Hello,

We are a small start-up developing a myoelectric prosthetic hand, an adult left hand. Our first users should try it at a table, controlling it with their own muscles, before we make sockets for them. So we need the hand on a bench stand, complete with wrist and battery. We expect to build 60 a year, and the first ones must reach users soon.

The user must be able to choose a power grip, a three-finger pinch, a key grip and pointing without touching the hand. Any powered movement should run from end to end in 2 seconds, unloaded. The hand carries 1.5 kg in a power grip and 0.3 kg at each fingertip, and it must not let go when the power is off. People will bump it: an open fingertip has to survive a 50 N knock, and the thumb's pad a hard pinch of 35 N.

It should look like a hand: at most 180 mm from the foot of the palm to the middle fingertip, 90 mm across the knuckles, and 550 g without the stand. The wrist may be set by the other hand. It should bend at least 15 degrees and turn at least 80 degrees each way, and stay put under the full load.

The stand has to fit a 120 mm circle and stand freely, also with the hand loaded. Leads may lie beside it. The supply is 7.4 V, as it will be in our sockets. Our two skin electrodes end in three-way JST SM receptacles, and we need a wireless link and a lead for a laptop.

Use is indoors and dry. Our technician must be able to change a damaged finger with hand tools, and take the hand off its stand in one piece. This is a mid-priced product: cost matters, but a hand that fails in front of a user costs us more.

Kind regards

**Design reasoning**

**1. What the loads ask for**

- Fingertip load: 0.3 kg is 2.9 N, and five digits together make 1.5 kg.
- Knock: 50 N on an open fingertip. With a 180 mm lever, rounded up, that is 9 N m at the wrist.
- Pinch: 35 N on the thumb's pad, against a thumb that must not give way.
- Grip without power: every digit drive must lock by itself.
- At 60 hands a year, moulds for 17 different nylon pieces would not pay. Only the soft parts get moulds.

**2. Six motors, four of them in the back of the hand**

The four grips need the index and middle fingers to move apart from the others, and the thumb both to bend and to swing round the palm. The ring and little fingers could share a motor, but with one each, every finger is a complete unit. That makes six motors. A thumb swung by hand would save one, but the user must change grip without touching the hand.

A finger motor could sit in the first finger segment. Gearbox, motor and encoder are 30 mm long and start 7 mm from the joint's axis, past the worm, so the 35 mm segment would have to grow. The length limit allows that, but four motor leads would then bend through 90 degrees at every grip. I put these motors lengthwise behind the chassis plate. Each is 12 mm wide, at a finger pitch of 18 mm.

**3. A worm at each knuckle**

A spur train would hold a grip only by its gearbox's friction, with the whole load on its small teeth. A single-start worm of module 0.6 on a 7.2 mm pitch diameter has a lead angle of 4.8 degrees, so friction locks it. A 100:1 gearmotor turns it, and it drives a bronze sector of a 30-tooth wheel.

- Torque: 0.04 N m × 30 × 35% efficiency = 0.42 N m rated, and 1.1 N m at the current limit.
- Need: the open finger's end joint moves with the knuckle, so the tip's effective lever is 112 mm. 2.9 N × 0.112 m = 0.33 N m.
- Speed: 380 rpm / 30 = 76 degrees/s, or 1.2 s for 90 degrees.

One 7075 cradle, with a thrust plate screwed on it, holds motor, worm, 3 mm axle and link anchor, so the gear centres do not depend on the rest of the hand. It comes out backwards after two M1.6 screws. A brass pin between sector and finger shears at 7 N m, which is 7 / 0.112 = 62 N at the tip. A harder knock costs a pin, not a gear.

**4. Two joints from one drive**

A cord to the middle joint only pulls and needs a return spring. Two crossed steel links push and pull. In the long fingers they bend the middle joint by about 105 degrees while the knuckle turns 90. The first segment is a pair of 1.21 mm spring-steel spars riveted into one beam; its nylon shell only gives it shape. The end segment is a 3 mm aluminium bone in a nylon core under a studded silicone tip.

**5. The thumb carries its own drive**

The thumb swings, so a motor in the palm would have to drive through the swing axis. A 150:1 gearmotor and worm fit in its thick first segment, and only its lead has to cross that axis. The worm walks round a 20-tooth bronze wheel that is fixed between two aluminium cheeks. Wire links bend the end joint.

A 35 N pinch acts 79 mm from the middle of the cheeks' dowels. 35 × 79 / (2 × 11.6) gives about 120 N on each 2 mm dowel, so the M1.6 screws only clamp.

A 1000:1 gearmotor and a 14:49 gear pair swing the thumb with 0.32 N m rated; 0.3 kg at the thumb's tip needs under 0.24 N m. A clutch in the pinion slips at 0.25 N m, or 0.9 N m at the thumb, and protects the gearbox. A magnet in the bracket is read after the clutch, so a slip does not lose the position.

**6. A wrist with a latch one way and friction the other**

Bending sees the full 9 N m. Even a 42 mm friction ring would need 9 / (0.15 × 0.0175) = 3,400 N of clamping. A 2.5 mm pin therefore drops into notches at −20, 0 and +20 degrees. At a radius of 12.8 mm it takes 700 N, shared by two steel quadrants. Pressing a paddle pushes it out.

Turning sees much less: 14.7 N is 0.5 N m at 35 mm off the axis, and 1.2 N m at 80 mm. Nine disc springs press with 690 N on an acetal ring and a washer. 690 × (17.5 + 6) mm × 0.15 = 2.4 N m. A pin stops the turn at 90 degrees each way, before the wires wind up.

**7. Metal in the load path, nylon round it**

The knock runs through spars, cradle, chassis, wrist disc and yoke, all of them metal. Steel quadrants then pass it to the nylon wrist ring and the printed cone. The chassis is a 3 mm 7075 plate with five 6061 posts between and beside the fingers. Covers, palm and shells are PA12, at well under half the density of aluminium, which keeps the hand light.

**8. Supply and wiring**

Two 18650 cells lie in the cone, with a 6.3 A fuse and a charging socket. Each digit is limited to 1 A and the swing to 0.4 A; with the logic that makes 5.5 A. Ten wires pass through the wrist's hollow stud, lined with PTFE, and twist over 67 mm of free length. The thumb's lead is braided and held on both sides of its loop. Radio and electrode plugs lie beside the cone, and the laptop's lead leaves through the back cover.

**How the pieces are made**

- Cone and floor: filament-printed PETG, the cone upside down on its flat top.
- Palm, covers, shells, cores and wrist ring: sintered PA12. Bearing seats are printed undersize and machined.
- Yoke, cradles, posts, thumb frame, bracket and base cheeks: milled. The wrist disc is turned, then milled.
- Chassis, spars, finger links and quadrants: laser-cut. The holes of spars and links are reamed, and the quadrants' notches are milled.
- Worms: turned, case-hardened and polished. Their bronze wheels: hobbed with a throat.
- Fingertips and pads: silicone and nitrile rubber, pressed in simple moulds.
- Bought: gearmotors, dowel pins, screws, disc springs, battery, charger, radio, connectors and laptop adapter.

**Assembly**

1. Build each finger, then join it to its cradle, motor and worm.
2. Screw the posts to the chassis, slide the finger units in from behind, and fit the board.
3. Build the thumb. Fit swing motor, clutch and thumb to the palm body, and screw that to the chassis.
4. Set the wrist nut on the bench, and screw the disc's ears to the chassis.
5. Join the hand to the ring, draw the wires through the wrist, and fit the ring to the cone. Connect the plugs and close the floor and covers.

To change a finger, part the small plug pair on the back cover, where the little finger motor's wires loop out, and pull the grommets. Then remove the cover (three screws) and the knuckle guard, unplug the motor and undo two cradle screws. To free the hand, open the cone's floor, part one plug pair and undo two ring screws.

**Check against the brief**

- Length and width: met, 161 mm of 180 and 79 mm of 90.
- Mass: budget 450 g for the hand and 660 g with stand, or 1.36 kg with the foot plate asked for below; to be weighed.
- Four grips without touching the hand: the six drives can form them. Choosing between them with two electrodes is a matter of software, to be tested.
- Movement within 2 s: met. Fingers 1.2 s, thumb 0.8 s, swing 1.5 s.
- 0.3 kg at each tip: met by the drives, also where the thumb bends: 2.9 N × 0.09 m = 0.26 N m, against 0.06 × 20 × 35% = 0.42 N m. 1.5 kg is that load on all five digits, to be tested with real objects. The grip is modest, about 11 N at a half-closed fingertip at the motors' current limit.
- Grip without power: met by the worms. The swing relies on gearbox friction, which is not shown to be enough: 0.24 / 3.5 = 0.07 N m at the pinion must not turn the dead motor. This has to be measured, and if it does turn, the swing needs a worm too.
- 50 N knock: to be tested. The shear pin holds up to 62 N, but the nylon and printed pieces are not proven and have still to be calculated for the 9 N m, and a cone that stands free tips over. The stand must therefore come with a table clamp, which holds the steel foot plate, as the sloping cone gives no grip, and reaches beyond the 120 mm circle, and the knock has to be tested with it on.
- 35 N pinch: to be tested. It is nearly three times what the thumb's motor can produce, and may bed in the bronze teeth. The thumb also hangs on lugs of the nylon palm. The stress in teeth and lugs must be worked out before release.
- A sideways push of about 11 N on the extended thumb makes the clutch slip. I accept that to save the gearbox: it is nearly four times the 2.9 N that one digit has to carry.
- Wrist: met, 20 and 90 degrees each way against 15 and 80, held under load.
- Stand: the cone's 108 mm fits the 120 mm circle. The table clamp and the radio lie outside it, where only leads are allowed. We have yet to ask the buyer about both; otherwise the radio must move into the cone and the clamp be replaced. Standing freely under load: missed with the wrist bent forward. 1.5 kg on half-closed fingertips then hangs about 80 mm from the axis, beyond the 54 mm edge, and 1.5 × 26 exceeds 0.66 × 54. A steel foot plate of 0.7 kg must be screwed under the cone: 1.36 × 54 = 73 then outweighs 1.5 × 26 = 39, with some left for the hand's own lean. How the plate is fixed, and how the clamp grips it, has still to be worked out. Until it is there, the cone must be held down for that test.
- Supply, electrode plugs, wireless link and laptop's lead: met. The lead leaves the hand with four open wires at its end, and we solder these to a USB programming adapter, which comes in the box. It is an isolated one, because the user wears electrodes while the laptop may be on the mains. The battery's charger needs the same isolation, and has still to be chosen.
- Finger change and removal from the stand: met with hand tools, though the foot plate will have to come off before the cone's floor.
- Indoor, dry use: met; the hand has no seals.
- Cost and early delivery: not costed or scheduled; we need prices and delivery times for 60 sets a year.
- Not failing in front of a user: not shown; worms, links and flexing leads need an endurance test before release.

The foot plate and the table clamp are not yet in the model below, nor are the laptop adapter and the charger, and no stand goes to a user without all four.

design.py (build123d, millimetres) builds the pieces and their assembly, and ends with product, the parts list, where each made piece names the folder of its shop programs. Its other words: bodies: what moves as one, the first standing still; joins: how the copies of a body hold; joints: a tree, each at 0 in the pose drawn; stops: copies that meet at the end of a range; loops: pins that close a linkage; couples: gears, screws, belts and cables; springs: their two ends; order: each copy with the way it comes from, and how far; show: about six seconds of the product at work; beside: lies by the product; yearly: how many are made in a year; spec: the ratings, loads, sizes and flows of such a product; drives: what moves each axis; tools: tool points with their payload; harnesses: wires and cables with their ends, holds and runs, cut to length. Part 1 of 4:

FILE: design.py
"""Six-motor myoelectric left hand with a flexing, turning wrist, on its bench stand."""

from functools import cache
from math import acos, atan2, copysign, cos, degrees, dist, hypot, pi, radians, sin, sqrt, tan

from build123d import *


ADD, CUT, KEEP = Mode.ADD, Mode.SUBTRACT, Mode.INTERSECT
X, Y, Z = Vector(1, 0, 0), Vector(0, 1, 0), Vector(0, 0, 1)
SIDES = (-1, 1)

# Stand
CONE_H, CONE_WALL, CONE_ROOF = 68, 2.4, 4
CONE_FLANK = [(54, 0), (50.5, 18), (45.5, 36), (39.5, 52), (34.5, 62), (29, CONE_H)]
STAND_TURN, STAND_SCREW_Z, STAND_SCREW_SEAT = 155, 58, 32
FLOOR_Z, FLOOR_T, FLOOR_R, FLOOR_SCREW_R = 3, 2.4, 50.2, 44
FLOOR_SCREW_ANGLES = (45, 135, 225, 315)
PACK, PACK_SOCKET, PACK_CHARGE_PORT = (68, 37.5, 19), (15, -5), (-15, -6)  # two 18650 cells side by side
FUSE_AT, JACK_AT, PANEL_T = (0, -43.5, 34), (0, -50, 14), 3  # fuse holder and charging socket, on the cone's far side
RADIO = (37, 16, 1.6)

# Wrist: sizes from the flexion axis
WRIST_Z, WRIST_TURN, WRIST_STEP = 86, 15, 20
RING_D, RING_H, RING_BORE, RING_DISH = 48, 11, 43, 4.5
SPIGOT_D, SPIGOT_H, RING_WAY, RING_MOUTH, RING_WELL_Z, RING_TIE_Z = 40, 15, 17, 22.2, -16, -47
QUADRANT_T, QUADRANT_Y, QUADRANT_R = 3.04, 12, 14.2
QUADRANT_LEG, QUADRANT_FOOT, QUADRANT_PIN_Y, QUADRANT_PIN_Z, QUADRANT_HEEL = 10, -31, 9.6, -23, (11, -11.1)
YOKE_R, YOKE_Z, YOKE_TOP, LUG_Y, LUG_R, SLEEVE_D, SLEEVE_BORE, SLEEVE_L = 23, 2.4, 5.8, 15.3, 6.5, 5, 2.6, 5.2
YOKE_BORE, YOKE_CORNER, REAMER_WAY_W, REAMER_WAY_Z = 8.1, 1.7, 3.175, 2.7
QUADRANT_POCKETS = [(-15.2, -3.4, YOKE_TOP), (-8, 4.5, 4)]  # x from, x to, floor
LATCH_T, LATCH_H, LATCH_Y, LATCH_R, LATCH_ANGLE, LATCH_TRAVEL = 3.04, 3, -10.2, 12.8, 208, 3.5
LATCH_PIN_D, LATCH_PIN_L, LATCH_HEAD_R, LATCH_GUIDE_X, LATCH_END_X = 2.5, 28, 2.8, 15, 31
NOTCH_TAPER, NOTCH_SPARE, FLEX_STOP = 5, 0.5, WRIST_STEP + 0.4
HANGERS, HANGER_WALL, HANGER_ROUND = [(-8.4, -4.4), (6.5, 10.5)], 3.2, 3
LATCH_GUIDE = ((10, LATCH_GUIDE_X), (-15, -5.8), (-3.6, YOKE_Z))
SPRING_D, SPRING_WIRE, SPRING_L, SPRING_FREE_L = 5.6, 0.6, 10, 13.6  # 5.4 N at rest, 10.7 N pressed
DISC_D, DISC_T, DISC_Z = 49, 5, 6
EAR_Y, EAR_BACK, EAR_H, EAR_SEAT = (4.5, 19.5), 13.8, 13, (12.2, 4.6)  # the screws' seat is in the palm's x and z
EAR_SCREWS = [(EAR_SEAT[0], side * y, 8) for side in SIDES for y in (8.5, 15.5)]
STUD_D, STUD_PITCH, STUD_L, STUD_THREAD, STUD_BORE, STUD_FLATS, STUD_FLATS_Z = 8, 0.75, 20.5, 7, 5.5, 7, -5  # ISO 261 M8 x 0.75
TIE_POST_X, TIE_POST_D, TIE_POST_L, PALM_TIE_Z = 3.6, 2.4, 8.5, 6
# The nut draws nine disc springs 1.8 mm together, to 690 N: 2.4 N m of friction against the 0.5 N m of a 1.5 kg load.
# It stands clear below the yoke, where an open spanner reaches it round the wires
WRIST_WASHER, DISC_SPRING, DISC_SPRING_H, DISC_SPRINGS = (16, 8.4, 1.6), (15, 8.2, 0.8), 1, 9
KEY_WASHER_T, FRICTION_RING = 1.52, (42, 28, 0.5)
KEY_WASHER_Z, DISC_RELIEF = YOKE_Z - WRIST_WASHER[2] - KEY_WASHER_T, YOKE_TOP + FRICTION_RING[2] - DISC_Z
TURN_RANGE, STOP_R, STOP_PIN, TRACK_W, TRACK_DEPTH = 90, 10.2, (4, 6), 4.763, 2.6  # a 3/16 inch track
TRACK_HALF = TURN_RANGE - degrees((TRACK_W - STOP_PIN[0]) / 2 / STOP_R)

# Palm: x out of the back, y toward the thumb, z toward the fingers
PALM_LEAN, PALM_HALF, PALM_FLANK_R, PALM_WIDEST_Z, PALM_WALL, SEAM = 8, 39.5, 130, 62, 2.6, 0.2
PALM_ROWS = [(-6, -23.5, -6, -6), (6, -25.5, -6.5, -6.5), (18, -24, -7, -7), (30, -19.5, -7, -7),  # z, crown, both edges
             (42, -17, -7, -6), (54, -14.5, -7, -5), (66, -12, -7, -4.5), (78, -10, -7, -4.5)]
BACK_ROWS = [(-6, 14.8, 7), (6, 16.4, 8.5), (18, 18, 9.5), (30, 18.8, 9), (42, 19, 8.5), (54, 19, 7.2),  # z, height, corner
             (66, 19, 7.2), (78, 19, 8.5), (90, 19, 9), (102, 19, 9)]
BACK_WALL, BACK_CROWN = 1.4, 1.6
PLATE_X, PLATE_T, PLATE_FOOT = 4.5, 3.04, 1.3
BACK_X = PLATE_X + PLATE_T
PAD_T, PAD_GROOVE, PAD_PITCH, PAD_EYE = 1.5, (1, 0.55), 3.2, (22, 41)
PAD_DIMPLES, PAD_DIMPLE_D = [(-24.5, 55), (26, 62)], 4
PALM_KNOB, PALM_KNOB_D, THENAR_HOLE = (-9.4, 33.3, 41), 6.4, (-12, 9.5)
PAD_EDGE = [(-28, 30.5, 1), (28, 36.5, 1), (32, 50, 20), (32, 66, 3), (14, 68.5, 8), (-2, 67, 6), (-8, 63.5, 6), (-20, 62, 8), (-31.5, 57.5, 2)]
THENAR_EDGE = [(-20.5, -8), (9, -8), (9, 34.2), (-27, 30.4), (-26, 23.4), (-15.5, 23.4, 2), (-14, 5.6, 2), (-21.5, 5.6)]
THENAR_SCREWS = [(-16.5, 0, 29.5), (-12.5, -20.5, 27), (-14, -16.5, 2)]  # under the head
FRONT_SCREWS = [(-4.6, side * 34.5, 54.5) for side in SIDES]
REAR_SCREWS = [(BACK_X, side * 23, 11) for side in SIDES]
COVER_SCREWS = [(14.7, -18, 53), (14.7, 18, 59), (12.7, 0, 12)]
CHASSIS_WINDOW = [(-15.5, 18.5, 1.4), (13, 18.5, 1.4), (15, 15.4, 1.4), (21.6, 15.4, 4), (21.6, 30, 1.4), (-21.6, 30, 1.4), (-21.6, 24, 1.4), (-15.5, 24, 1.4)]
LAMP, LED, LIGHT_PIPE_D, LIGHT_PIPE_L = Vector(-9.3, -33, 50), Vector(0.6, -27, 48.5), 2, 10
SWITCH_PITCH, PILOT = 13, 1.3  # the pilot takes a 1.6 mm thread-forming screw
BOARD_X, BOARD_T, BOARD_Z, BOARD_H, BOARD_HALF, BOARD_CORNER = 2.5, 1.2, 18, 39, 29, 8
BOARD_HOLES = [(-25.5, 35.5), (25.5, 35.5), (8, 16.5)]
SOCKETS = {"index": ("J1", 16.5, 27), "middle": ("J2", 5.5, 27), "ring": ("J3", -5.5, 27), "little": ("J4", -16.5, 27), "thumb": ("J5", 10.5, 21.3),
           "swing": ("J6", -7.5, 28.5), "bench": ("J7", 1.6, 21.5), "switch": ("J8", -15.8, 28.2), "service": ("J9", -1.5, 21.3), "supply": ("J10", -11, 21.8)}  # y, z
SERVICE_LEAD_D, LEAD_HOLE_D = 2.4, 6.4  # the plugs pass once the slit grommets are out
LEAD_HOLES = [(19.1, SOCKETS["service"][1], SOCKETS["service"][2] + 1.3), (18.2, -18, 21), (18.9, -18, 41)]  # the service lead, and both ends of the loop

# Knuckle posts from the little finger's edge: y from, y to, foot, top, screws' y, lower and upper screw
SLOT = 8
POSTS = [(-PALM_HALF, -31, 61, 83.5, -35.5, 67.5, 77.5), (-23, -13, 65, 84.5, -18, 70.5, 80.5), (-5, 5, 69.5, 89.5, 0, 75.5, 85.5),
         (13, 23, 71, 91, 18, 77, 87), (31, PALM_HALF, 69, 89.5, 35.5, 75.5, 85.5)]
POST_FACE_X, POST_SLOPE, POST_NOSE, POST_TOE, POST_ROUND, POST_SEATS = -6.9, 21, 3, 2, 2, (-4.9, -0.8)
AXLE_D, PIN_D, PRESS, PUSH, RUN = 3, 2, 0.02, 0.01, 0.03  # dowel pins and their fits

# Worm drives, measured from the wheel's axis
MODULE, PRESSURE_ANGLE, BACKLASH = 0.6, 20, 0.05
WORM_PD, WORM_L, WORM_SPIGOT, FINGER_TEETH, THUMB_TEETH = 7.2, 7, 2, 30, 20
TOOTH_GAIN = 0.2  # the bronze teeth are so much thicker, and the steel thread thinner
THROAT_W, WHEEL_RIM = 3.42, 0.7  # beside its throat a wheel stands so far over its pitch circle
LEAD = pi * MODULE
HELIX = degrees(atan2(MODULE, WORM_PD))
WORM_X, THUMB_WORM_X = ((WORM_PD + MODULE * teeth) / 2 for teeth in (FINGER_TEETH, THUMB_TEETH))
MOTOR_W, MOTOR_T, GEARBOX_L, CAN_L, ENCODER_L, MOTOR_HOLES = 12, 10, 9, 15, 6, 9  # N20 gearmotor
MOTOR_L = GEARBOX_L + CAN_L + ENCODER_L
SHAFT_D, SHAFT_FLAT, SHAFT_L, FLAT_L, BOSS_D, MOTOR_Z = 3, 1, 8, 4.5, 4, -7  # the shaft is round in its bush and flatted only in the worm
SOCKET_DEPTH, SOCKET_PILOT, CHIP_ROOM = FLAT_L + 0.1, SHAFT_D / 2 + SHAFT_FLAT, 0.8
FORK_HALF, FORK_TOP, FORK_STEP_X, FORK_ROOM = 5.5, 5.7, 5.3, 0.15
CRADLE_HALF, CRADLE_WALL_HALF, CRADLE_WALL_Z, CRADLE_TOP_X, MOTOR_SEAT = 8.8, 6.7, -4, 16.1, 1.3
RAIL_Y, RAIL_X, RAIL_Z, RAIL_SCREW_Y, RAIL_SCREW_X, HOLD_DOWN_Y = 3.5, 10.9, 4, 5.1, 9.3, 7.2
WHEEL_NOTCH_X, WORM_ROOM, THRUST_T, BUSH_FLANGE = 9.5, 9, 1.9, (5.6, 0.45)

# Fingers: y, knuckle height, size, knuckle angle as posed
FINGERS = {"index": (27, 80, "long", -7), "middle": (9, 82, "long", -4.5), "ring": (-9, 78, "long", -7.5), "little": (-27, 73, "short", -22)}
FIRST_L, END_L = {"long": 35, "short": 32}, {"long": 44, "short": 38}
OPEN = {"long": (-9, 3), "short": (-22, 19)}  # knuckle and middle joint, fully open
FINGER_TRAVEL = 90
ANCHOR, CRANK = (2.6, 3.7), (-2.6, 3)  # the link's pins, from the knuckle and from the middle joint
SECTOR_T, SECTOR_SPAN, WINDOW_W, HUB_R, HUB_D, HUB_L, HUB_FLANGE = 3.42, (-114, 42), 2.381, 3.25, 4.2, 2.8, (4.8, 0.95)  # a 3/32 inch window
SHEAR_PIN_R, SHEAR_PIN_ANGLE, SHEAR_PIN_L = 5.1, 120, 6  # the brass pin shears at 7 N m, before a tooth bends
SPAR_T, SPAR_HALF, SPAR_ROOT, SPAR_NOSE, BONE_T, BONE_HALF, BONE_L = 1.21, 2.3, 5.6, 2.55, 3.04, 2.5, 22
LINK_T, LINK_Y, LINK_W, LINK_EYE, LINK_PIN_D = 0.91, 3, 2.4, 3.8, 2.5
RIVET_D, RIVET_HEAD, ROOT_RIVET, NECK_RIVET = 3.2, 2.8, (-1.6, 10.8), 11.5
SHELL_Z, SHELL_HALF, SHELL_DEEP, SHELL_ROUND, SHELL_SCREWS, SHELL_SEAT = 13.5, 7.6, 7.5, 3, [(-4.2, 16.5), (4.2, 21)], 5.2
CORE_HALF, CORE_Z, TIP_SCREW_Z, TIP_SCREW_SEAT, TIP_BEND, TIP_DOME = 4, 6.5, 14.5, 4, 3.7, 7
TIP_HALF, TIP_TAPER, STUD_PITCH_Z, STUD_ANGLES = 7.2, 0.04, 2.1, (138, 156, 173, 187, 204, 222)

# Thumb: x toward its pad, z toward its tip
SWING_AT, SWING_POSE, SWING_RANGE, THUMB_PIVOT, THUMB_LEAN, THUMB_RANGE = (-21.5, 24), 12, (-22, 78), (-20, 16.5), 51, (-15, 45)
THUMB_L, THUMB_HALF, THUMB_ROUND, THUMB_DRIVE_TILT = 43, 8, 3, 10
THUMB_RIBS, THUMB_RIB_PITCH, THUMB_TIP_HOLE = 20, 1.5, (-1, 30)
THUMB_SHELL_SCREWS, THUMB_FAR_SCREW = [(11, 32.9), (-6.3, 37.5)], (-2, 19.5)
THUMB_ROWS = [(4, -8, 11.5, 8), (11, -7.3, 14, 8.2), (18, -6.3, 14.3, 8.2), (24, -5.3, 12.6, 7.7), (29, -4.3, 9.8, 6.7),  # z, back, pad, half width
              (32, -3.3, 7.2, 5.3), (34, -2, 4.4, 3.3), (35, -0.3, 1.9, 1.1)]
THUMB_SEAT = [(20, 16.4), (5.6, 7.4), (5.3, 17, 10), (3, 23.5, 10), (1.8, 29.5, 3), (4, 33.8), (20, 40)]
CHEEK_Y, CHEEK_T, CHEEK_ROUND, PIVOT_SEAT, CHEEK_SEAT = 8.3, 4.3, 2, 10.8, 10.4
CHEEK_SCREWS, END_SCREWS, END_SEAT = [(-3.4, 25.5), (-2.4, 20.5), (-2.4, 14.5), (-3.6, 10)], [(0.7, 13), (0.7, 17.5)], 9.7
BRACKET_Z, BRACKET_TOP, BRACKET_BACK, PIVOT_RECESS = 7, 29, 1, 7.6
BRACKET_KEY, BRACKET_RIB, CHEEK_THREAD, SWING_HUB = (5.6, 5), (3.2, 3), 4.5, (11.6, 16)  # the rib's half width and height
CHEEK_DOWELS, DOWEL_L, DOWEL_OUT = [(-1, 23.3), (-1, 11.7)], 6, 2  # they carry the thumb's moment, and the screws only clamp
THUMB_ANCHOR, THUMB_CRANK, WIRE_D, WIRE_Y, WIRE_BEND, WIRE_LEG = (-6.6, 2), (7.2, 1.5), 1.2, 8.8, 1.3, 2.9
WIRE_ROOM, WIRE_FLOOR, BASE_FAN, END_FAN, HOOK_BUSH, HOOK_SEAT_D = 1.6, 9.9, (76, 142), (224, 316), (2.5, WIRE_D + RUN, 2), 2.6
WHEEL_W, JOURNAL_D, STUB_D, STUB_FLATS, END_AXLE_D, END_AXLE_NECK = 5, 7.9, 7, 4.6, 5.9, 4.8
WHEEL_BORE, WHEEL_BUSH_L, WHEEL_FLANGE, WHEEL_PRESS = 13.5, 2.8, (14.4, 2), 0.04
FRAME_HALF, FRAME_R, FRAME_FRONT, FRAME_TOP, FRAME_WINDOW, FRAME_FLOOR, THUMB_SHAFT_L = 6.2, 8, 12.7, 8.5, 4.6, 5, 9.5
TAIL, TAIL_TOP, TAIL_PIN, TAIL_PIN_L, PRINT_ROOM = (5.6, 5), 16.5, (1.2, 13.5), 12, 0.25
THUMB_LUG, THUMB_LUG_D, LUG_TRACK_W, LUG_TRACK_DEPTH = (9.3, -3.3), 2.8, 3.175, 1.8  # a 1/8 inch track
PINION_TEETH, SWING_TEETH, SWING_SHIFT, SWING_MOTOR_ANGLE, SWING_SECTOR_T, PINION_W = 14, 49, 0.3, -36, 3.04, 4
SHELF_Z, SHELF_T, PILLAR_Z, SWING_GEARBOX_L = 17.5, 2.5, 12, 12
SWING_PIN_Z, SWING_PIN_L, SWING_ROOM = -4.8, 40, 13.7
SET_SCREW_Z, SET_SCREW_ANGLE, SET_SCREW_L = 17.5, 55, 2.5
SWING_STOP, SWING_STOP_Z, SWING_STOP_L, SWING_STOP_THREAD, SWING_SPAN = (9, -4.3), -1.2, 16, 6, (-62, 90)
# Slip clutch, measured from the swing motor's face. Its nuts are set with a torque gauge and locked on each other: three disc springs, drawn 0.5 mm together,
# press with 300 N, and at a friction of 0.12 the pinion slips at 0.25 N m, above the motor's 0.2 and within what its gearbox bears
CLUTCH_D, CLUTCH_STEM, CLUTCH_PITCH, CLUTCH_FLAT, CLUTCH_SHOULDER, CLUTCH_END = 9.6, 5, 0.5, 2, 16.5, 17.5  # ISO 261 M5 x 0.5
CLUTCH_SPRING, CLUTCH_SPRING_H, CLUTCH_SPRINGS, CLUTCH_WASHER_T, CLUTCH_NUT = (10, 5.2, 0.5), 0.58, 3, 0.91, (8, 2.5)  # DIN 2093 A 10, ISO 4035
PINION_Z = CLUTCH_SHOULDER - PINION_W
CLUTCH_NUT_Z = PINION_Z - CLUTCH_WASHER_T - CLUTCH_SPRINGS * CLUTCH_SPRING_H
FOOT_BEARING_D, FOOT_BEARING_T, FOOT_BEARING_Z = 13, 2.2, CLUTCH_END + 0.1
FOOT_EAR_R, FOOT_EAR_ANGLE, FOOT_EAR_W, FOOT_SEAT = 9.5, 125, 6.4, 1.4
SWING_MAGNET, SENSOR_AT, SENSOR_BOARD, SENSOR_HOLE = (8, 3.2, 3), (-14, 2.4, 20.3), (16.5, 8, 0.8), (9.1, 2.4)
LEAD_SLEEVE, LEAD_DUCT_D, LEAD_DUCT = (4, 2.5, 4), 3.4, [(-17, 28, 0.8), (-3.4, 22.8, 1.5), (-3.4, 22.8, PILLAR_Z)]


def polar(r, angle):
    return (r * cos(radians(angle)), r * sin(radians(angle)))


def turned(point, angle, about=(0, 0)):
    """A point of the plane turned anticlockwise, and then measured from another origin."""
    u, v = polar(hypot(*point), degrees(atan2(point[1], point[0])) + angle)
    return (u + about[0], v + about[1])


def bearing(a, b):
    return degrees(atan2(b[1] - a[1], b[0] - a[0]))


def crank_pin(size, knuckle, middle):
    return turned(turned(CRANK, middle, (0, FIRST_L[size])), knuckle)


def link_length(size):
    return round(dist(ANCHOR, crank_pin(size, *OPEN[size])), 1)


def middle_angle(size, knuckle):
    """The bend that the crossed link gives the middle joint."""
    pivot, crank = turned((0, FIRST_L[size]), knuckle), hypot(*CRANK)
    span = dist(pivot, ANCHOR)
    opening = degrees(acos((span**2 + crank**2 - link_length(size) ** 2) / (2 * span * crank)))
    return (bearing(pivot, ANCHOR) - opening - bearing((0, 0), CRANK) - knuckle + 180) % 360 - 180


def sector_turn(size):
    """One sector serves all fingers: it is pinned further round in a finger that opens further."""
    return OPEN["long"][0] - OPEN[size][0]


def palm_half(z):
    return PALM_HALF - PALM_FLANK_R + sqrt(PALM_FLANK_R**2 - max(PALM_WIDEST_Z - z, 0) ** 2)


def facing(at, way):
    return Location(Plane(origin=at, z_dir=way))


def upright(y, thickness):
    """Stands a flat piece in the xz plane, with its middle at y."""
    return Pos(0, y + thickness / 2, 0) * Rot(90, 0, 0)


LATCH_PIN, SHEAR_PIN = polar(LATCH_R, LATCH_ANGLE), polar(SHEAR_PIN_R, SHEAR_PIN_ANGLE)
TURN_STOP, FOOT_SCREW = polar(STOP_R, -WRIST_TURN), polar(FOOT_EAR_R, FOOT_EAR_ANGLE)
STAND = Rot(0, 0, STAND_TURN)
WRIST = Pos(0, 0, WRIST_Z) * Rot(0, 0, WRIST_TURN)
DISC = Pos(0, 0, WRIST_Z + DISC_Z)
LEAN = Pos(0, 0, DISC_T) * Rot(0, PALM_LEAN, 0)  # the palm, seen from the disc
HAND = DISC * LEAN
FOOT = Rot(0, -PALM_LEAN, 0)  # the level face of the disc, seen from the palm
SWITCH = Location(Plane(origin=(-15.5, -18.5, 14.5), x_dir=Z, z_dir=(*polar(1, 218), 0)))
BOARD = Location(Plane(origin=(BOARD_X, 0, BOARD_Z), x_dir=-Y, z_dir=-X))
SWING_MOTOR_AT = turned((MODULE * (PINION_TEETH + SWING_TEETH) / 2, 0), SWING_MOTOR_ANGLE, SWING_AT)
THUMB_DRIVE = Rot(0, -THUMB_DRIVE_TILT, 0)
THUMB_EXIT, PALM_ENTRY = facing((-6.8, 0, 10), (-1, 0, -8)), facing(LEAD_DUCT[0], Vector(LEAD_DUCT[1]) - Vector(LEAD_DUCT[0]))
SWING_FACE = Pos(*SWING_MOTOR_AT, SHELF_Z + SHELF_T) * Rot(180, 0, 0)
SENSOR = Location(Plane(origin=SENSOR_AT, x_dir=Y, z_dir=X))
SET_SCREW = facing((0, 0, SET_SCREW_Z), (*polar(1, SET_SCREW_ANGLE), 0))
THUMB_LINK_END = (THUMB_CRANK[0], THUMB_L + THUMB_CRANK[1])
THUMB_LINK_L = dist(THUMB_ANCHOR, THUMB_LINK_END)


# Sketches, and the features that the pieces are built of


def outline(corners):
    """A closed sketch through (u, v) or (u, v, corner radius)."""
    runs = []
    for before, corner, after in zip(corners[-1:] + corners[:-1], corners, corners[1:] + corners[:1]):
        at = Vector(corner[:2])
        if len(corner) == 2:
            runs.append([at])
            continue
        a, b = ((Vector(p[:2]) - at).normalized() for p in (before, after))
        half, r = acos(a.dot(b)) / 2, corner[2]
        runs.append([at + a * (r / tan(half)), at + (a + b).normalized() * (r / sin(half) - r), at + b * (r / tan(half))])
    with BuildSketch() as sketch:
        with BuildLine():
            for run, following in zip(runs, runs[1:] + runs[:1]):
                if len(run) == 3:
                    ThreePointArc(*run)
                Line(run[-1], following[0])
        make_face()
    return sketch.sketch.face()


def flatted(d, low, high):
    """A circle cut off at u = low and u = high: a D or double-D."""
    with BuildSketch() as sketch:
        Circle(d / 2)
        with Locations(((low + high) / 2, 0)):
            Rectangle(high - low, 2 * d, mode=KEEP)
    return sketch.sketch.face()


def arc_slot(radius, start, end, width):
    """A slot round the origin, between the angles of its ends' centres."""
    with BuildSketch() as arc:
        SlotArc(Edge.make_three_point_arc(*(polar(radius, angle) for angle in (start, (start + end) / 2, end))), width)
    return arc.sketch.face()


def stop_window(pin, travel, width, pin_d):
    """(radius, start, end, width) of the slot whose ends stop a pin that is turned through the travel."""
    radius, angle = hypot(*pin), bearing((0, 0), pin)
    play = degrees((width - pin_d) / 2 / radius)
    return (radius, angle + min(travel) + play, angle + max(travel) - play, width)


def along_x(sketch, x0, x1, mode=ADD):
    """Extrudes a sketch drawn in (y, z)."""
    extrude(Plane.YZ.offset(x0) * sketch, x1 - x0, dir=X, mode=mode)


def along_y(sketch, y0, y1, mode=ADD):
    """Extrudes a sketch drawn in (x, z)."""
    extrude(Plane.XZ.offset(-y0) * sketch, y1 - y0, dir=Y, mode=mode)


def along_z(sketch, z0, z1, mode=ADD):
    extrude(Plane.XY.offset(z0) * sketch, z1 - z0, dir=Z, mode=mode)


def boss(at, way, d, length, mode=ADD, place=Location()):
    add(place * Solid.make_cylinder(d / 2, length, Plane(origin=at, z_dir=way)), mode=mode)


def bore(at, way, d, length, place=Location()):
    boss(at, way, d, length, CUT, place)


def taper(at, way, d0, d1, length, mode=CUT):
    add(Solid.make_cone(d0 / 2, d1 / 2, length, Plane(origin=at, z_dir=way)), mode=mode)


def block(xs, ys, zs, mode=ADD, place=Location()):
    low, size = zip(*((min(span), abs(span[1] - span[0])) for span in (xs, ys, zs)))
    add(place * Solid.make_box(*size, Plane(origin=low)), mode=mode)


def turn(profile, mode=ADD):
    """Revolves (radius, z) corners about z."""
    revolve(Plane.XZ * outline(profile), Axis.Z, mode=mode)


def gear_sketch(teeth, shift=0):
    """Involute teeth, the first centred on +x."""
    pitch_r, angle = MODULE * teeth / 2, radians(PRESSURE_ANGLE)
    base, root, tip = pitch_r * cos(angle), pitch_r + (shift - 1.25) * MODULE, pitch_r + (shift + 1) * MODULE
    start = max(base, root)

    def half(r):
        roll = acos(min(base / r, 1))
        return degrees((LEAD / 2 + 2 * shift * MODULE * tan(angle) - BACKLASH) / (2 * pitch_r) + tan(angle) - angle - tan(roll) + roll)

    with BuildSketch() as sketch:
        with BuildLine():
            for k in range(teeth):
                middle, step = 360 * k / teeth, 360 / teeth
                for side in SIDES:
                    ThreePointArc(*(polar(r, middle + side * half(r)) for r in (start, (start + tip) / 2, tip)))
                    if start > root:
                        Line(*(polar(r, middle + side * half(start)) for r in (root, start)))
                ThreePointArc(*(polar(tip, middle + side * half(tip)) for side in (-1, 0, 1)))
                ThreePointArc(*(polar(root, middle + a) for a in (half(start), step / 2, step - half(start))))
        make_face()
    return sketch.sketch.face()


def worm_gap(r):
    """Width of the worm's groove at radius r."""
    return LEAD / 2 + TOOTH_GAIN + BACKLASH / 2 + 2 * (r - WORM_PD / 2) * tan(radians(PRESSURE_ANGLE))


def hob_reach(h):
    """How far a hob of the worm's size reaches from its axis, h beside the wheel's middle plane."""
    return sqrt((WORM_PD / 2 + 1.25 * MODULE) ** 2 - h**2)


def tooth_gap(teeth, h):
    """The section that the worm's thread sweeps out of its wheel, h beside the middle plane."""
    pitch_r, worm_r = MODULE * teeth / 2, WORM_PD / 2

    def touching(u, side):
        r = hypot(u, h)
        along = MODULE / 2 * atan2(h, u) + side * (LEAD - worm_gap(r) + 1.5 * BACKLASH) / 2
        contact = (u - worm_r) / (MODULE / 2 * h / r**2 + side * tan(radians(PRESSURE_ANGLE)) * u / r)
        return turned((pitch_r + worm_r - u, contact), degrees((along - contact) / pitch_r))

    deep, shallow = sqrt((worm_r + MODULE) ** 2 - h**2), worm_r - WHEEL_RIM
    flanks = [[touching(u, side) for u in (deep, (deep + shallow) / 2, shallow)] for side in SIDES]
    first, last = (bearing((0, 0), flank[0]) for flank in flanks)
    roots = [polar(pitch_r + worm_r - hob_reach(h), first + share * (last - first)) for share in (0.15, 0.85)]
    with BuildSketch() as gap:
        with BuildLine():
            Polyline(flanks[0][0], *roots, flanks[1][0])
            ThreePointArc(*flanks[1])
            Line(flanks[1][2], flanks[0][2])
            ThreePointArc(*flanks[0][::-1])
        make_face()
    return Pos(0, 0, h) * gap.sketch.face()


def throated_teeth(teeth, middle, width, span):
    """Cuts a wheel's throat and its right-handed gaps, which wrap the worm and bear on it along lines."""
    sections, run_on = [tooth_gap(teeth, k * (THROAT_W + 0.1) / 4) for k in range(-2, 3)], (width - THROAT_W) / 2
    with BuildPart() as gap:
        loft(sections)
        for side, edge in zip(SIDES, sections[::4]) if run_on else ():
            loft([edge, Pos(0, 0, side * run_on) * Rot(0, 0, side * degrees(2 * run_on / (WORM_PD * teeth))) * edge])
    add(Pos(0, 0, middle) * Solid.make_torus((WORM_PD + MODULE * teeth) / 2, WORM_PD / 2 - MODULE), mode=CUT)
    angles = [360 * (k + 0.5) / teeth - 180 for k in range(teeth)]
    add([Pos(0, 0, middle) * Rot(0, 0, angle) * gap.part for angle in angles if span[0] <= angle <= span[1]], mode=CUT)


# Stand


def cone_body(inset, top):
    with BuildPart() as body:
        with BuildSketch(Plane.XZ):
            with BuildLine():
                flank = Spline(*((r - inset, z) for r, z in CONE_FLANK))
                Polyline(flank @ 1, (0, CONE_H), (0, 0), flank @ 0)
            make_face()
            Rectangle(200, 2 * top, mode=KEEP)
        revolve(axis=Axis.Z)
    return body.part


def make_cone():
    deck, collar, panel = FLOOR_Z + FLOOR_T, CONE_H - SPIGOT_H, ((FUSE_AT, 12), (JACK_AT, 8))
    with BuildPart() as room:
        add(cone_body(CONE_WALL, CONE_H - CONE_ROOF))
        boss((0, 0, collar), Z, SPIGOT_D + 6, SPIGOT_H, CUT)
        for side in SIDES:  # ribs carry the wrist screws and hold the battery down
            block((side * 21, side * 60), (-5, 5), (collar, CONE_H), CUT)
            block((side * 22, side * 60), (-1.2, 1.2), (deck + PACK[2] + 0.1, CONE_H), CUT)
        for angle in FLOOR_SCREW_ANGLES:
            block((FLOOR_SCREW_R - 4, 60), (-4, 4), (deck, CONE_H), CUT, Rot(0, 0, angle))
        for at, thread in panel:
            boss(Vector(at) + Y * PANEL_T, -Y, thread + 8.5, 15, CUT)
    with BuildPart() as cone:
        add(cone_body(0, CONE_H))
        add(room.part, mode=CUT)
        bore((0, 0, collar - 1), Z, SPIGOT_D + 0.3, SPIGOT_H + 1)
        taper((0, 0, CONE_H), -Z, SPIGOT_D + 1.5, SPIGOT_D + 0.3, 0.6)
        for side in SIDES:
            bore((0, 0, STAND_SCREW_Z), X * side, 3.4, 45)
            bore((side * STAND_SCREW_SEAT, 0, STAND_SCREW_Z), X * side, 6.2, 12)
        for angle in FLOOR_SCREW_ANGLES:
            bore((*polar(FLOOR_SCREW_R, angle), deck), Z, 4, 6)
        for at, thread in panel:
            bore(at, Y, thread + 0.4, 2 * PANEL_T)
            bore(at, -Y, thread + 4.5, 15)
        along_x(outline([(1, -1), (11, -1), (11, 12, 3), (1, 12, 3)]), 45, 60, CUT)  # the leads' way out
    return cone.part


def make_cone_floor():
    with BuildPart() as floor:
        boss((0, 0, 0), Z, 2 * FLOOR_R, FLOOR_T)
        with BuildSketch(Plane.XY.offset(FLOOR_T)):
            RectangleRounded(PACK[0] + 4.4, PACK[1] + 4.4, 2)
            Rectangle(PACK[0] + 0.4, PACK[1] + 0.4, mode=CUT)
        extrude(amount=11)
        for angle in FLOOR_SCREW_ANGLES:
            bore((*polar(FLOOR_SCREW_R, angle), 0), Z, 3.4, FLOOR_T)
    return floor.part


def make_battery():
    with BuildPart() as pack:
        with BuildSketch(Plane.YZ), Locations((0, PACK[2] / 2)):
            RectangleRounded(PACK[1], PACK[2], 9)
        extrude(amount=PACK[0] / 2, both=True)
        block((-2.6, 2.6), (-5.2, 5.2), (-3, 6), place=Pos(*PACK_SOCKET, PACK[2]))  # XT30 socket
        block((-2.9, 2.9), (-3.7, 3.7), (-3, 6), place=Pos(*PACK_CHARGE_PORT, PACK[2]))  # JST XH socket
    return pack.part


def make_fuse_holder():
    with BuildPart() as holder:
        turn([(0, -26), (5, -26), (5, -11), (6, -11), (6, 0), (7.5, 0), (7.5, 2), (5.5, 2), (5.5, 4.5, 0.5), (0, 4.5)])
        block((-0.5, 0.5), (-4, 4), (3.3, 4.5), CUT)
    return holder.part


def make_charge_socket():  # takes a 5.5 x 2.1 barrel plug
    with BuildPart() as jack:
        turn([(0, -13), (3.25, -13), (3.25, -8), (4, -8), (4, 0), (5, 0), (5, 2), (2.8, 2), (2.8, -7), (1, -7), (1, 1), (0, 1)])
    return jack.part


def make_radio():
    with BuildPart() as radio:
        block((0, RADIO[0]), (-RADIO[1] / 2, RADIO[1] / 2), (0, RADIO[2]))
        block((9, 36), (-6.5, 6.5), (RADIO[2], 2.6))
        block((12, 18), (-4, 4), (2.6, 3.6))
        block((21, 27), (-3, 3), (2.6, 3.6))
        block((0, 6), (-6, 6), (RADIO[2], 6.4))  # JST PH socket
    return radio.part


def make_electrode_plug():
    with BuildPart() as plug:
        block((0, 14), (-5, 5), (0, 6.5))
        block((3, 13), (-1.5, 1.5), (6.5, 8))
        for y in (-2.5, 0, 2.5):
            block((9, 14), (y - 0.9, y + 0.9), (2, 4.5), CUT)
    return plug.part


# Wrist


def make_wrist_ring():
    seat, r = CONE_H - WRIST_Z, RING_D / 2
    top, foot, spigot = seat + RING_H, seat - SPIGOT_H, SPIGOT_D / 2
    well = [(0, LUG_Y), (-14, LUG_Y), (-18.6, 12)]
    near, far = TIE_POST_X - TIE_POST_D / 2, TIE_POST_X + TIE_POST_D / 2
    horn = [(RING_WAY / 2 + 1, foot + 6), (near, RING_TIE_Z + 5, 4), (near, RING_TIE_Z - 3, 0.8), (far, RING_TIE_Z - 3, 0.8), (far, RING_TIE_Z + 3, 2), (16, foot + 1)]
    with BuildPart() as ring:
        turn([(RING_WAY / 2, foot), (spigot - 0.8, foot), (spigot, foot + 0.8), (spigot, seat), (r, seat), (r, top, 0.8),
              (RING_BORE / 2, top, 0.8), (RING_BORE / 2, top - RING_DISH), (RING_MOUTH / 2, top - RING_DISH), (RING_WAY / 2, seat - 2)])
        along_y(outline(horn), -TIE_POST_D / 2, TIE_POST_D / 2)  # the wires are tied to its end, and twist over the length above
        for side in SIDES:
            half = QUADRANT_LEG / 2 + 0.15
            block((-half, half), (side * (QUADRANT_Y - 0.15), side * (QUADRANT_Y + QUADRANT_T + 0.15)), (QUADRANT_FOOT, top), CUT)
            bore((0, side * QUADRANT_PIN_Y, QUADRANT_PIN_Z), Y * side, AXLE_D + 0.1, r)  # blind, and shut by the cone
        for way in (X, -X):
            bore(way * spigot + Z * (STAND_SCREW_Z - WRIST_Z), -way, 4, 6, Rot(0, 0, STAND_TURN - WRIST_TURN))
        along_z(outline(well + [(x, -y) for x, y in well[::-1]]), RING_WELL_Z, top, CUT)  # the latch's head swings here
        block((8, r), (LATCH_Y - 4.3, LATCH_Y + 4.3), (-5.3, 5), CUT, Rot(0, WRIST_STEP, 0) * Pos(4, 0, 0))
    return ring.part


def quadrant_blank():
    """At the outer notches the latch pin stops on its horn, and the yoke's guide on its heel."""
    half = QUADRANT_LEG / 2
    heel = [turned((x, LATCH_GUIDE[2][0]), -FLEX_STOP) for x in (13, 6.2)]
    with BuildSketch() as blank:
        add(outline([(0, 3), (-15, 0.4), (-15, -15), (0, -15)]))
        Circle(QUADRANT_R, mode=KEEP)
        add(outline([(-half, QUADRANT_FOOT, 1), (half, QUADRANT_FOOT, 1), (half, QUADRANT_HEEL[1], 0.5), (*QUADRANT_HEEL, 1), heel[0], (*heel[1], 1.5),
                     (3.1, 3, 3), (0, 3), (-half, -8)]))
        add(Rot(0, 0, WRIST_STEP) * Pos(LATCH_PIN) * outline([(-4.7, 0), (-4.7, -3.8, 1), (3, -6), (3, 0)]))
    return blank.sketch.face()


def latch_notches():
    """The spring wedges the pin between both flanks, which are too steep for a load to cam it out."""
    def half(depth):
        return LATCH_PIN_D / 2 / cos(radians(NOTCH_TAPER)) - depth * tan(radians(NOTCH_TAPER))

    floor, mouth = LATCH_PIN_D / 2 + NOTCH_SPARE, -7
    notch = outline([(mouth, -half(mouth)), (floor, -half(floor), 1.1), (floor, half(floor), 1.1), (mouth, half(mouth))])
    return [Rot(0, 0, k * WRIST_STEP) * Pos(LATCH_PIN) * notch for k in (-1, 0, 1)]


def make_quadrant():
    with BuildPart() as quadrant:
        along_z(quadrant_blank(), 0, QUADRANT_T)
        for notch in latch_notches():
            along_z(notch, 0, QUADRANT_T, CUT)
        bore((0, 0, 0), Z, 2.5, QUADRANT_T)
        bore((0, QUADRANT_PIN_Z, 0), Z, AXLE_D + 0.3, QUADRANT_T)
    return quadrant.part


def latch_slot():
    with BuildSketch() as slot, Locations(Vector(LATCH_PIN) - X * LATCH_TRAVEL / 2):
        SlotCenterToCenter(LATCH_TRAVEL + 2 * NOTCH_SPARE - 0.2, LATCH_PIN_D + RUN)
    return slot.sketch.face()


def latch_way():
    return outline([(LATCH_Y + u * (LATCH_T / 2 + 0.1), v * (LATCH_H / 2 + 0.1)) for u, v in ((-1, -1), (1, -1), (1, 1), (-1, 1))])


def hanger_profile():
    x, z = LATCH_PIN
    far, near, low = x - LATCH_TRAVEL - HANGER_WALL, x + HANGER_WALL, z - HANGER_WALL
    return outline([(far, YOKE_Z), (far, low, HANGER_ROUND), (near, low, HANGER_ROUND), (near, YOKE_Z)])


def lug_profile():
    with BuildSketch() as lug:
        with BuildLine():
            Polyline((-LUG_R, 0), (-LUG_R, YOKE_Z), (LUG_R, YOKE_Z), (LUG_R, 0))
            ThreePointArc((LUG_R, 0), (0, -LUG_R), (-LUG_R, 0))
        make_face()
    return lug.sketch.face()


def yoke_pockets():
    """(outline, floor) of the rooms that the quadrants and the paddle move in."""
    spans = [(x0, x1, side * (QUADRANT_Y - 0.3), side * LUG_Y, floor) for side in SIDES for x0, x1, floor in QUADRANT_POCKETS]
    spans.append((LATCH_GUIDE_X, YOKE_R + 3, -YOKE_R, LATCH_Y + 5.7, YOKE_TOP))
    return [(outline([(x, y, YOKE_CORNER) for x, y in ((x0, y0), (x1, y0), (x1, y1), (x0, y1))]), floor) for x0, x1, y0, y1, floor in spans]


def make_yoke():  # aluminium under its white paint: a 50 N knock on a fingertip puts 700 N on the latch pin
    with BuildPart() as yoke:
        boss((0, 0, YOKE_Z), Z, 2 * YOKE_R + 2, YOKE_TOP - YOKE_Z)
        block(*LATCH_GUIDE)
        along_x(latch_way(), *LATCH_GUIDE[0], CUT)
        for span in HANGERS:  # they carry the latch pin, so the latch bar takes no load
            along_y(hanger_profile(), *span)
            along_y(latch_slot(), *span, CUT)
        for side in SIDES:
            along_y(lug_profile(), side * LUG_Y, side * (YOKE_R + 1))
            bore((0, side * LUG_Y, 0), Y * side, SLEEVE_D + RUN, YOKE_R)
        boss((0, 0, -12), Z, 2 * YOKE_R, 24, KEEP)
        for pocket, floor in yoke_pockets():
            along_z(pocket, YOKE_Z, floor, CUT)
        block((-REAMER_WAY_W / 2, REAMER_WAY_W / 2), (-QUADRANT_Y, QUADRANT_Y), (YOKE_Z, REAMER_WAY_Z), CUT)  # lets one reamer pass both lugs
        bore((*TURN_STOP, 0), Z, STOP_PIN[0] - PRESS, YOKE_TOP)  # this pin stops the turn before the wires wind up
        bore((0, 0, 0), Z, YOKE_BORE, YOKE_TOP)
        taper((0, 0, YOKE_TOP), -Z, YOKE_BORE + 0.6, YOKE_BORE, 0.3)
    return yoke.part


def bush(outside, inside, length, edge=0.2):
    r = outside / 2
    with BuildPart() as part:
        turn([(inside / 2, 0), (r, 0), (r, length - edge), (r - edge, length), (inside / 2, length)])
    return part.part


def make_pivot_sleeve():
    return bush(SLEEVE_D, SLEEVE_BORE, SLEEVE_L)


def make_latch():
    (x, z), half, r = LATCH_PIN, LATCH_H / 2, LATCH_HEAD_R
    with BuildPart() as latch:
        along_z(outline([(x - r, half, 1), (x - r, z - r, 2.5), (x + r, z - r, 2.5), (x + r, -half, 1),
                         (LATCH_END_X, -half, 0.5), (LATCH_END_X, half, 0.5)]), 0, LATCH_T)
        bore((x, z, 0), Z, LATCH_PIN_D - PRESS, LATCH_T)
    return latch.part


def make_paddle():
    rim, seat = LATCH_GUIDE_X + LATCH_TRAVEL, LATCH_GUIDE_X + SPRING_L
    with BuildPart() as paddle:
        along_y(outline([(26, 2), (26, -3), (32.5, -3.5, 2), (34, 4, 2), (33, 13.5, 1.5), (29.5, 13, 1.5)]), -3.4, 3.4)
        for side in SIDES:
            for k in range(4):
                block((-3.4, 3.4), (side * 2.9, side * 4), (1.8 * k - 2.4, 1.8 * k - 1.6), CUT, Pos(31, 0, 6) * Rot(0, -40, 0))
        boss((rim, 0, 0), X, 7.8, 9)
        bore((rim, 0, 0), X, SPRING_D + 0.4, seat - rim)
        block((seat, LATCH_END_X), (-LATCH_T / 2 - 0.15, LATCH_T / 2 + 0.15), (-LATCH_H / 2 - 0.15, LATCH_H / 2 + 0.15), CUT)
    return paddle.part


def stud_key():
    return flatted(STUD_D + 0.1, -(STUD_FLATS + RUN) / 2, (STUD_FLATS + RUN) / 2)


def ear_profile():
    """In (x, z): the front leans with the chassis that is screwed to it."""
    foot, top = BACK_X / cos(radians(PALM_LEAN)), DISC_T + EAR_H
    return outline([(foot, DISC_T), (EAR_BACK, DISC_T), (EAR_BACK, top), (foot + EAR_H * tan(radians(PALM_LEAN)), top)])


def make_wrist_disc():
    r, stud, way, spigot = DISC_D / 2, STUD_D / 2, STUD_BORE / 2, FRICTION_RING[1] / 2 - 0.15
    with BuildPart() as disc:
        turn([(way, 0.3 - STUD_L), (way + 0.3, -STUD_L), (stud - 0.5, -STUD_L), (stud, 0.5 - STUD_L), (stud, 0), (spigot, 0), (spigot, DISC_RELIEF),
              (r - 1 + DISC_RELIEF, DISC_RELIEF), (r, 1), (r, DISC_T), (way + 0.6, DISC_T), (way, DISC_T - 0.6)])
        for side in SIDES:
            block((side * STUD_FLATS / 2, side * STUD_D), (-stud, stud), (-STUD_L, STUD_FLATS_Z), CUT)
            along_y(ear_profile(), *(side * y for y in EAR_Y))
        block((EAR_SEAT[0], r), (-r, r), (EAR_SEAT[1], 2 * EAR_H), CUT, LEAN)
        for at in EAR_SCREWS:
            bore(at, -X, 3.2, 6, LEAN)
        along_z(arc_slot(STOP_R, -TRACK_HALF, TRACK_HALF, TRACK_W), 0, TRACK_DEPTH, CUT)
    return disc.part


def keyed_washer(d, hole, thick):
    with BuildPart() as washer:
        boss((0, 0, 0), Z, d, thick)
        along_z(hole, 0, thick, CUT)
    return washer.part


def make_key_washer():  # turns with the stud, so that no friction reaches the springs and the nut
    return keyed_washer(DISC_SPRING[0] + 0.6, stud_key(), KEY_WASHER_T)


def make_friction_ring():
    return make_tube(*FRICTION_RING)


def make_stud_liner():  # keeps the wires off the stud's bore and its lower mouth
    r, inside = (STUD_BORE + 0.1) / 2, STUD_BORE / 2 - 0.25
    with BuildPart() as liner:
        turn([(inside, -STUD_L - 1), (r, -STUD_L - 1), (r, DISC_T - 0.6), (r + 0.6, DISC_T), (inside + 0.55, DISC_T), (inside, DISC_T - 0.55)])
    return liner.part


def make_disc_spring(sizes, height):  # as it is fitted
    outside, inside, thick = sizes
    with BuildPart() as spring:
        turn([(outside / 2, 0), (outside / 2, thick), (inside / 2, height), (inside / 2, height - thick)])
    return spring.part


def in_series(count, height):
    """The places of disc springs that are stacked turn about, up from z = 0."""
    return [facing((0, 0, (k + k % 2) * height), Z * (-1) ** k) for k in range(count)]


# Palm


@cache
def palm_skin(inset=0):
    """The palm's side of the hand: upright edges and a crowned face that swells into the ball of the thumb."""
    with BuildPart() as skin:
        for z, crown, near, far in PALM_ROWS:
            half, rear = palm_half(z) - 0.7 * inset, PLATE_X + inset
            with BuildSketch(Plane.XY.offset(z)):
                with BuildLine():
                    face = ThreePointArc((near + inset, -half), (crown + inset, 0), (far + inset, half))
                    Polyline(face @ 1, (rear, half), (rear, -half), face @ 0)
                make_face()
        loft()
    return skin.part


@cache
def back_skin(inset=0):
    sections = []
    for z, high, corner in BACK_ROWS:
        half, top, r = palm_half(z) - inset, high - inset, corner - inset
        sections.append(Pos(0, 0, z) * outline([(BACK_X - inset, -half), (top, -half, r), (top + BACK_CROWN, 0, 150), (top, half, r), (BACK_X - inset, half)]))
    with BuildPart() as skin:
        loft(sections)
    return skin.part


def below_posts(gap):
    """All of the (y, z) plane under the feet of the knuckle posts."""
    steps = [(y, foot - gap) for y0, y1, foot, *_ in POSTS for y in (y0 - 0.3, y1 + 0.3)]
    return outline([(-45, -10), (45, -10), (45, steps[-1][1]), *steps[-2:0:-1], (-45, steps[0][1])])


def grown(sketch, amount):
    return Face(sketch.outer_wire().offset_2d(amount))


def trim_to_disc(gap=0):
    block((-60, 60), (-60, 60), (-30, gap), CUT, FOOT)


def swing_sector_room():
    bore((*SWING_AT, BRACKET_Z + 0.4), -Z, MODULE * (SWING_TEETH + 2) + 0.6, SWING_SECTOR_T + 0.6)


def lead_duct(d):
    """The thumb's lead enters beside the lower lug and rises inside the palm."""
    with BuildPart() as duct:
        with BuildLine() as path:
            FilletPolyline(*LEAD_DUCT, radius=5)
        with BuildSketch(Plane(PALM_ENTRY)):
            Circle(d / 2)
        sweep(path=path.line)
    return duct.part

def make_palm_body():
    motor, hinge = Pos(*SWING_MOTOR_AT, 0), Pos(*SWING_AT, 0)
    gear_z = BRACKET_Z - SWING_SECTOR_T
    swept = hinge * outline([(1.6, -1.3), (SWING_ROOM, -1.3), (SWING_ROOM, 25), (-22, 25), (-22, -SWING_ROOM), (3.8, -SWING_ROOM)])
    with BuildPart() as room:
        add(palm_skin(PALM_WALL))
        along_x(below_posts(1.8), -40, 20, KEEP)
        trim_to_disc(3)
        block((-30, -6), (-30, 30), (0, 5.8), CUT, FOOT)  # a thick floor carries the thumb's lower lug
        block((-30, -5.5), (19, 45), (-5, BRACKET_TOP + 6), CUT)  # the thumb's root
        block((-6, 10), (19, 45), (-5, PILLAR_Z + SHELF_T), CUT)  # and a pillar behind the swing sector's slot
        along_z(grown(swept, 1.6), BRACKET_Z, BRACKET_TOP + 2, CUT)
        boss((*SWING_STOP, -5), Z, 6.4, SHELF_Z + 5, CUT, hinge)
        block((-30, motor.position.X + 4), (motor.position.Y - 7, 19.5), (SHELF_Z, SHELF_Z + SHELF_T), CUT)
        block((-30, SENSOR_AT[0]), (9.4, 19.5), (SHELF_Z, BRACKET_TOP + 6), CUT)  # the sensor's seat
        block((-30, SENSOR_AT[0] + 1.5), (0, 19.5), (BRACKET_TOP + 5.5, BRACKET_TOP + 10), CUT)  # a rib backs the corner of the thenar opening
        boss((0, 0, FOOT_BEARING_Z - 1), Z, FOOT_BEARING_D + 4, 8, CUT, SWING_FACE)
        boss((*FOOT_SCREW, FOOT_BEARING_Z - 6.5), Z, 6.4, 12, CUT, SWING_FACE)
        for _, y, z in FRONT_SCREWS + REAR_SCREWS:
            block((-20 if z > 30 else -2, 10), (y - copysign(3, y), copysign(45, y)), (z - 3, z + 3), CUT)
        for x, y, z in THENAR_SCREWS:
            boss((x + 7.5, y, z), -X, 6, 25, CUT)
            block((-30, x + 7.5), (y - 2, y + 2), (z, z + 8 if z > 10 else -5), CUT)
        block((-9, 9), (-4, 8), (-4.5, 5), CUT, SWITCH)
    with BuildPart() as lug:
        along_z(outline([(-5.5, 5.5, 4.6), (-2, -14), (10, -10), (16, -1)]), -6, gear_z - 0.2)
        block((-15, 15), (-25, 25), (-15, 0), CUT, Pos(0, 0, -0.6) * Rot(0, 0, 150) * Rot(0, -33, 0))
    with BuildPart() as buttress:  # carries the thumb's lugs past the sector's slot and the duct
        for z, edge in ((-3, 24), (1.8, 26), (BRACKET_Z - 2, 30.5), (BOARD_Z, 29)):
            with BuildSketch(Plane.XY.offset(z)):
                add(outline([(-7.7, 21), (0, 21), (0, edge, 1.5), (-7.7, edge, 1.5)]))
        loft(ruled=True)
    with BuildPart() as pad_seat:
        along_x(grown(outline(PAD_EDGE), 0.1), -30, 0)
        add(palm_skin(PAD_T), mode=CUT)
    with BuildPart() as opening:
        along_x(grown(outline(THENAR_EDGE), SEAM), -40, -8)
        add(palm_skin(PALM_WALL + SEAM), mode=CUT)
        for x, y, z in THENAR_SCREWS:
            boss((x + 1.5, y, z), -X, 7.2, 15)
    with BuildPart() as body:
        add(palm_skin())
        along_x(below_posts(SEAM), -40, 20, KEEP)
        add(buttress.part)
        add(room.part, mode=CUT)
        add(opening.part, mode=CUT)
        block((3, 11), (-4, 0), (PILLAR_Z, BRACKET_TOP + 1), place=hinge)  # a web closes the gap behind the bracket
        along_z(swept, gear_z - 0.2, BRACKET_TOP + 0.2, CUT)
        bore((0, 0, gear_z - 0.2), Z, 8.8, BRACKET_TOP - gear_z + 0.4, hinge)
        add(lead_duct(LEAD_SLEEVE[0] + 2.4))
        add(hinge * lug.part)
        boss((0, 0, BRACKET_TOP + 0.2), Z, 9, 4, place=hinge)
        with Locations(hinge * Pos(0, 0, BRACKET_TOP + 4.2)):
            Sphere(4.5, arc_size1=0, align=(Align.CENTER, Align.CENTER, Align.MIN))
        along_z(hinge * outline([(-2.5, -3), (4.5, -9), (11, -3), (13, 3.6), (0, 3.6)]), BRACKET_TOP + 0.2, BRACKET_TOP + 5.5)
        boss(PALM_KNOB, X, PALM_KNOB_D, 3.4)
        with Locations(facing(PALM_KNOB, -X)):
            Sphere(PALM_KNOB_D / 2, arc_size1=0, align=(Align.CENTER, Align.CENTER, Align.MIN))
        add(pad_seat.part & palm_skin(-0.5), mode=CUT)
        trim_to_disc()
        swing_sector_room()
        bore((0, 0, SWING_PIN_Z), Z, AXLE_D + RUN, SWING_PIN_L + 0.3, hinge)
        for d, depth in ((AXLE_D + PUSH, SWING_STOP_L - SWING_STOP_THREAD), (2.5, SWING_STOP_L + 2)):
            bore((*SWING_STOP, SWING_STOP_Z - 2), Z, d, depth + 2, hinge)
        bore((0, 0, SHELF_T), Z, FOOT_BEARING_D - 0.7, 20, SWING_FACE)  # screws and clutch go in from below
        extrude(SWING_FACE * Pos(0, 0, FOOT_BEARING_Z) * foot_bearing_seat(), 8, dir=-Z, mode=CUT)
        bore((*FOOT_SCREW, FOOT_BEARING_Z), -Z, 3, 5.5, SWING_FACE)
        bore((0, 0, SHELF_Z), Z, BOSS_D + PUSH, SHELF_T, motor)
        block((-MOTOR_T / 2 - PRINT_ROOM, 8), [s * (MOTOR_W / 2 + PRINT_ROOM) for s in SIDES], (0, -SWING_GEARBOX_L - CAN_L - 1), CUT, SWING_FACE)
        block((0, 14), [s * (SHAFT_D / 2 + 0.15) for s in SIDES], (0, SHELF_T), CUT, SWING_FACE)  # the motor slides in from behind and drops into its pilot
        block((7, SENSOR_BOARD[0] + PRINT_ROOM), (-PRINT_ROOM, SENSOR_BOARD[1] + PRINT_ROOM), (0, 10), CUT, SENSOR)
        bore((*SENSOR_HOLE, 0), -Z, PILOT, 5, SENSOR)
        for side in SIDES:
            bore((0, side * MOTOR_HOLES / 2, SHELF_Z), Z, 1.8, SHELF_T, motor)
        add(lead_duct(LEAD_DUCT_D), mode=CUT)
        bore((0, 0, -6), Z, LEAD_SLEEVE[0] + 0.05, LEAD_SLEEVE[2] + 6, PALM_ENTRY)
        taper(LEAD_DUCT[-1], Z, LEAD_DUCT_D, LEAD_DUCT_D + 1.6, SHELF_T)
        for x, y, z in FRONT_SCREWS:
            bore((x, y, z), X, 2.3, 10)
            bore((x, y, z), -X, 4.2, 8)
        for _, y, z in REAR_SCREWS:
            bore((PLATE_X, y, z), -X, 3, 5.5)
        for x, y, z in THENAR_SCREWS:
            bore((x + 1.5, y, z), X, 3, 6.5)
        extrude(FOOT * outline([(-4, -3.6, 3.5), (8, -3.6), (8, 3.6), (-4, 3.6, 3.5)]), 4, both=True, mode=CUT)  # the wrist's wires
        boss((-TIE_POST_X, 0, 0), Z, TIE_POST_D, TIE_POST_L, place=FOOT)  # and the post they are tied to
        block((-8.8, 8.8), (-2.6, 2.6), (0, 8), CUT, SWITCH)
        block((-4.6, 4.6), (-2.3, 2.3), (-8, 0), CUT, SWITCH)
        for side in SIDES:
            bore((side * SWITCH_PITCH / 2, 0, 0), -Z, PILOT, 4.3, SWITCH)
        bore(LED, LAMP - LED, LIGHT_PIPE_D + 0.1, 15)
        for y, z, *_ in FINGERS.values():
            block((-6, PLATE_X), (y - 2.2, y + 2.2), (z - MODULE * (FINGER_TEETH / 2 + 2), z), CUT)
    return body.part


def make_thenar_cover():
    with BuildPart() as room:
        add(palm_skin(PALM_WALL))
        for x, y, z in THENAR_SCREWS:
            boss((x + 1.5, y, z), -X, 6.8, 15, CUT)
    with BuildPart() as cover:
        add(palm_skin())
        along_x(outline(THENAR_EDGE), -40, -8.2, KEEP)
        add(room.part, mode=CUT)
        trim_to_disc(SEAM)
        swing_sector_room()
        for at in THENAR_SCREWS:
            bore(at, X, 2.3, 5)
            bore(at, -X, 4.6, 15)
        bore((0, *THENAR_HOLE), -X, 1.5, 30)
    return cover.part


def make_palm_pad():
    width, depth = PAD_GROOVE
    with BuildPart() as grooves:
        with BuildSketch(Plane.YZ), Locations(PAD_EYE):
            for k in range(17, 0, -1):
                Circle(k * PAD_PITCH)
                Circle(k * PAD_PITCH - width, mode=CUT)
        extrude(amount=-30)
        for at in PAD_DIMPLES:
            boss((0, *at), -X, PAD_DIMPLE_D, 30)
        along_x(grown(outline(PAD_EDGE), 1), -30, 0, KEEP)
        add(palm_skin(depth), mode=CUT)
    with BuildPart() as pad:
        add(palm_skin())
        along_x(outline(PAD_EDGE), -30, 0, KEEP)
        add(palm_skin(PAD_T), mode=CUT)
        add(grooves.part, mode=CUT)
    return pad.part


def knuckle_line(inset):
    """All of the (y, z) plane under the top of the knuckle guard."""
    (y0, z0), (y1, z1), (y2, z2), (y3, z3) = sorted((y, z + 8.9 - inset) for y, z, *_ in FINGERS.values())
    return outline([(-45, -10), (45, -10), (45, z3), (y3 - 6, z3, 3), (y2 + 9.5 - inset, z2, 3), (y2 - 9.5 + inset, z2, 2),
                    (y1 + 7.8 + inset, z1), (y1 - 9.5 + inset, z1, 2), (y0 + 7.8 + inset, z0), (-45, z0)])


@cache
def back_body(inset=0):
    """The back of the hand, which rolls over toward each finger."""
    with BuildPart() as body:
        add(back_skin(inset))
        along_x(knuckle_line(0.8 * inset), 0, 30, KEEP)
        for y, z, *_ in FINGERS.values():
            roll = [(11 - inset / 2, z + 12 - inset), (17.8 - inset, z + 7.6 - inset / 2, 6), (21.5 - inset, z - 7), (30, z - 7), (30, z + 20), (11, z + 20)]
            reach = [side * (20 if side * y > 20 else 9 + 0.5 * inset) + y for side in SIDES]
            along_y(outline(roll), *reach, CUT)
    return body.part


def guard_line(gap):
    """All of the (x, z) plane under the seam between back cover and knuckle guard."""
    foot = POSTS[0][2] - gap
    return outline([(0, -10), (30, -10), (30, foot + 9), (17, foot + 9), (9.5, foot), (0, foot)])
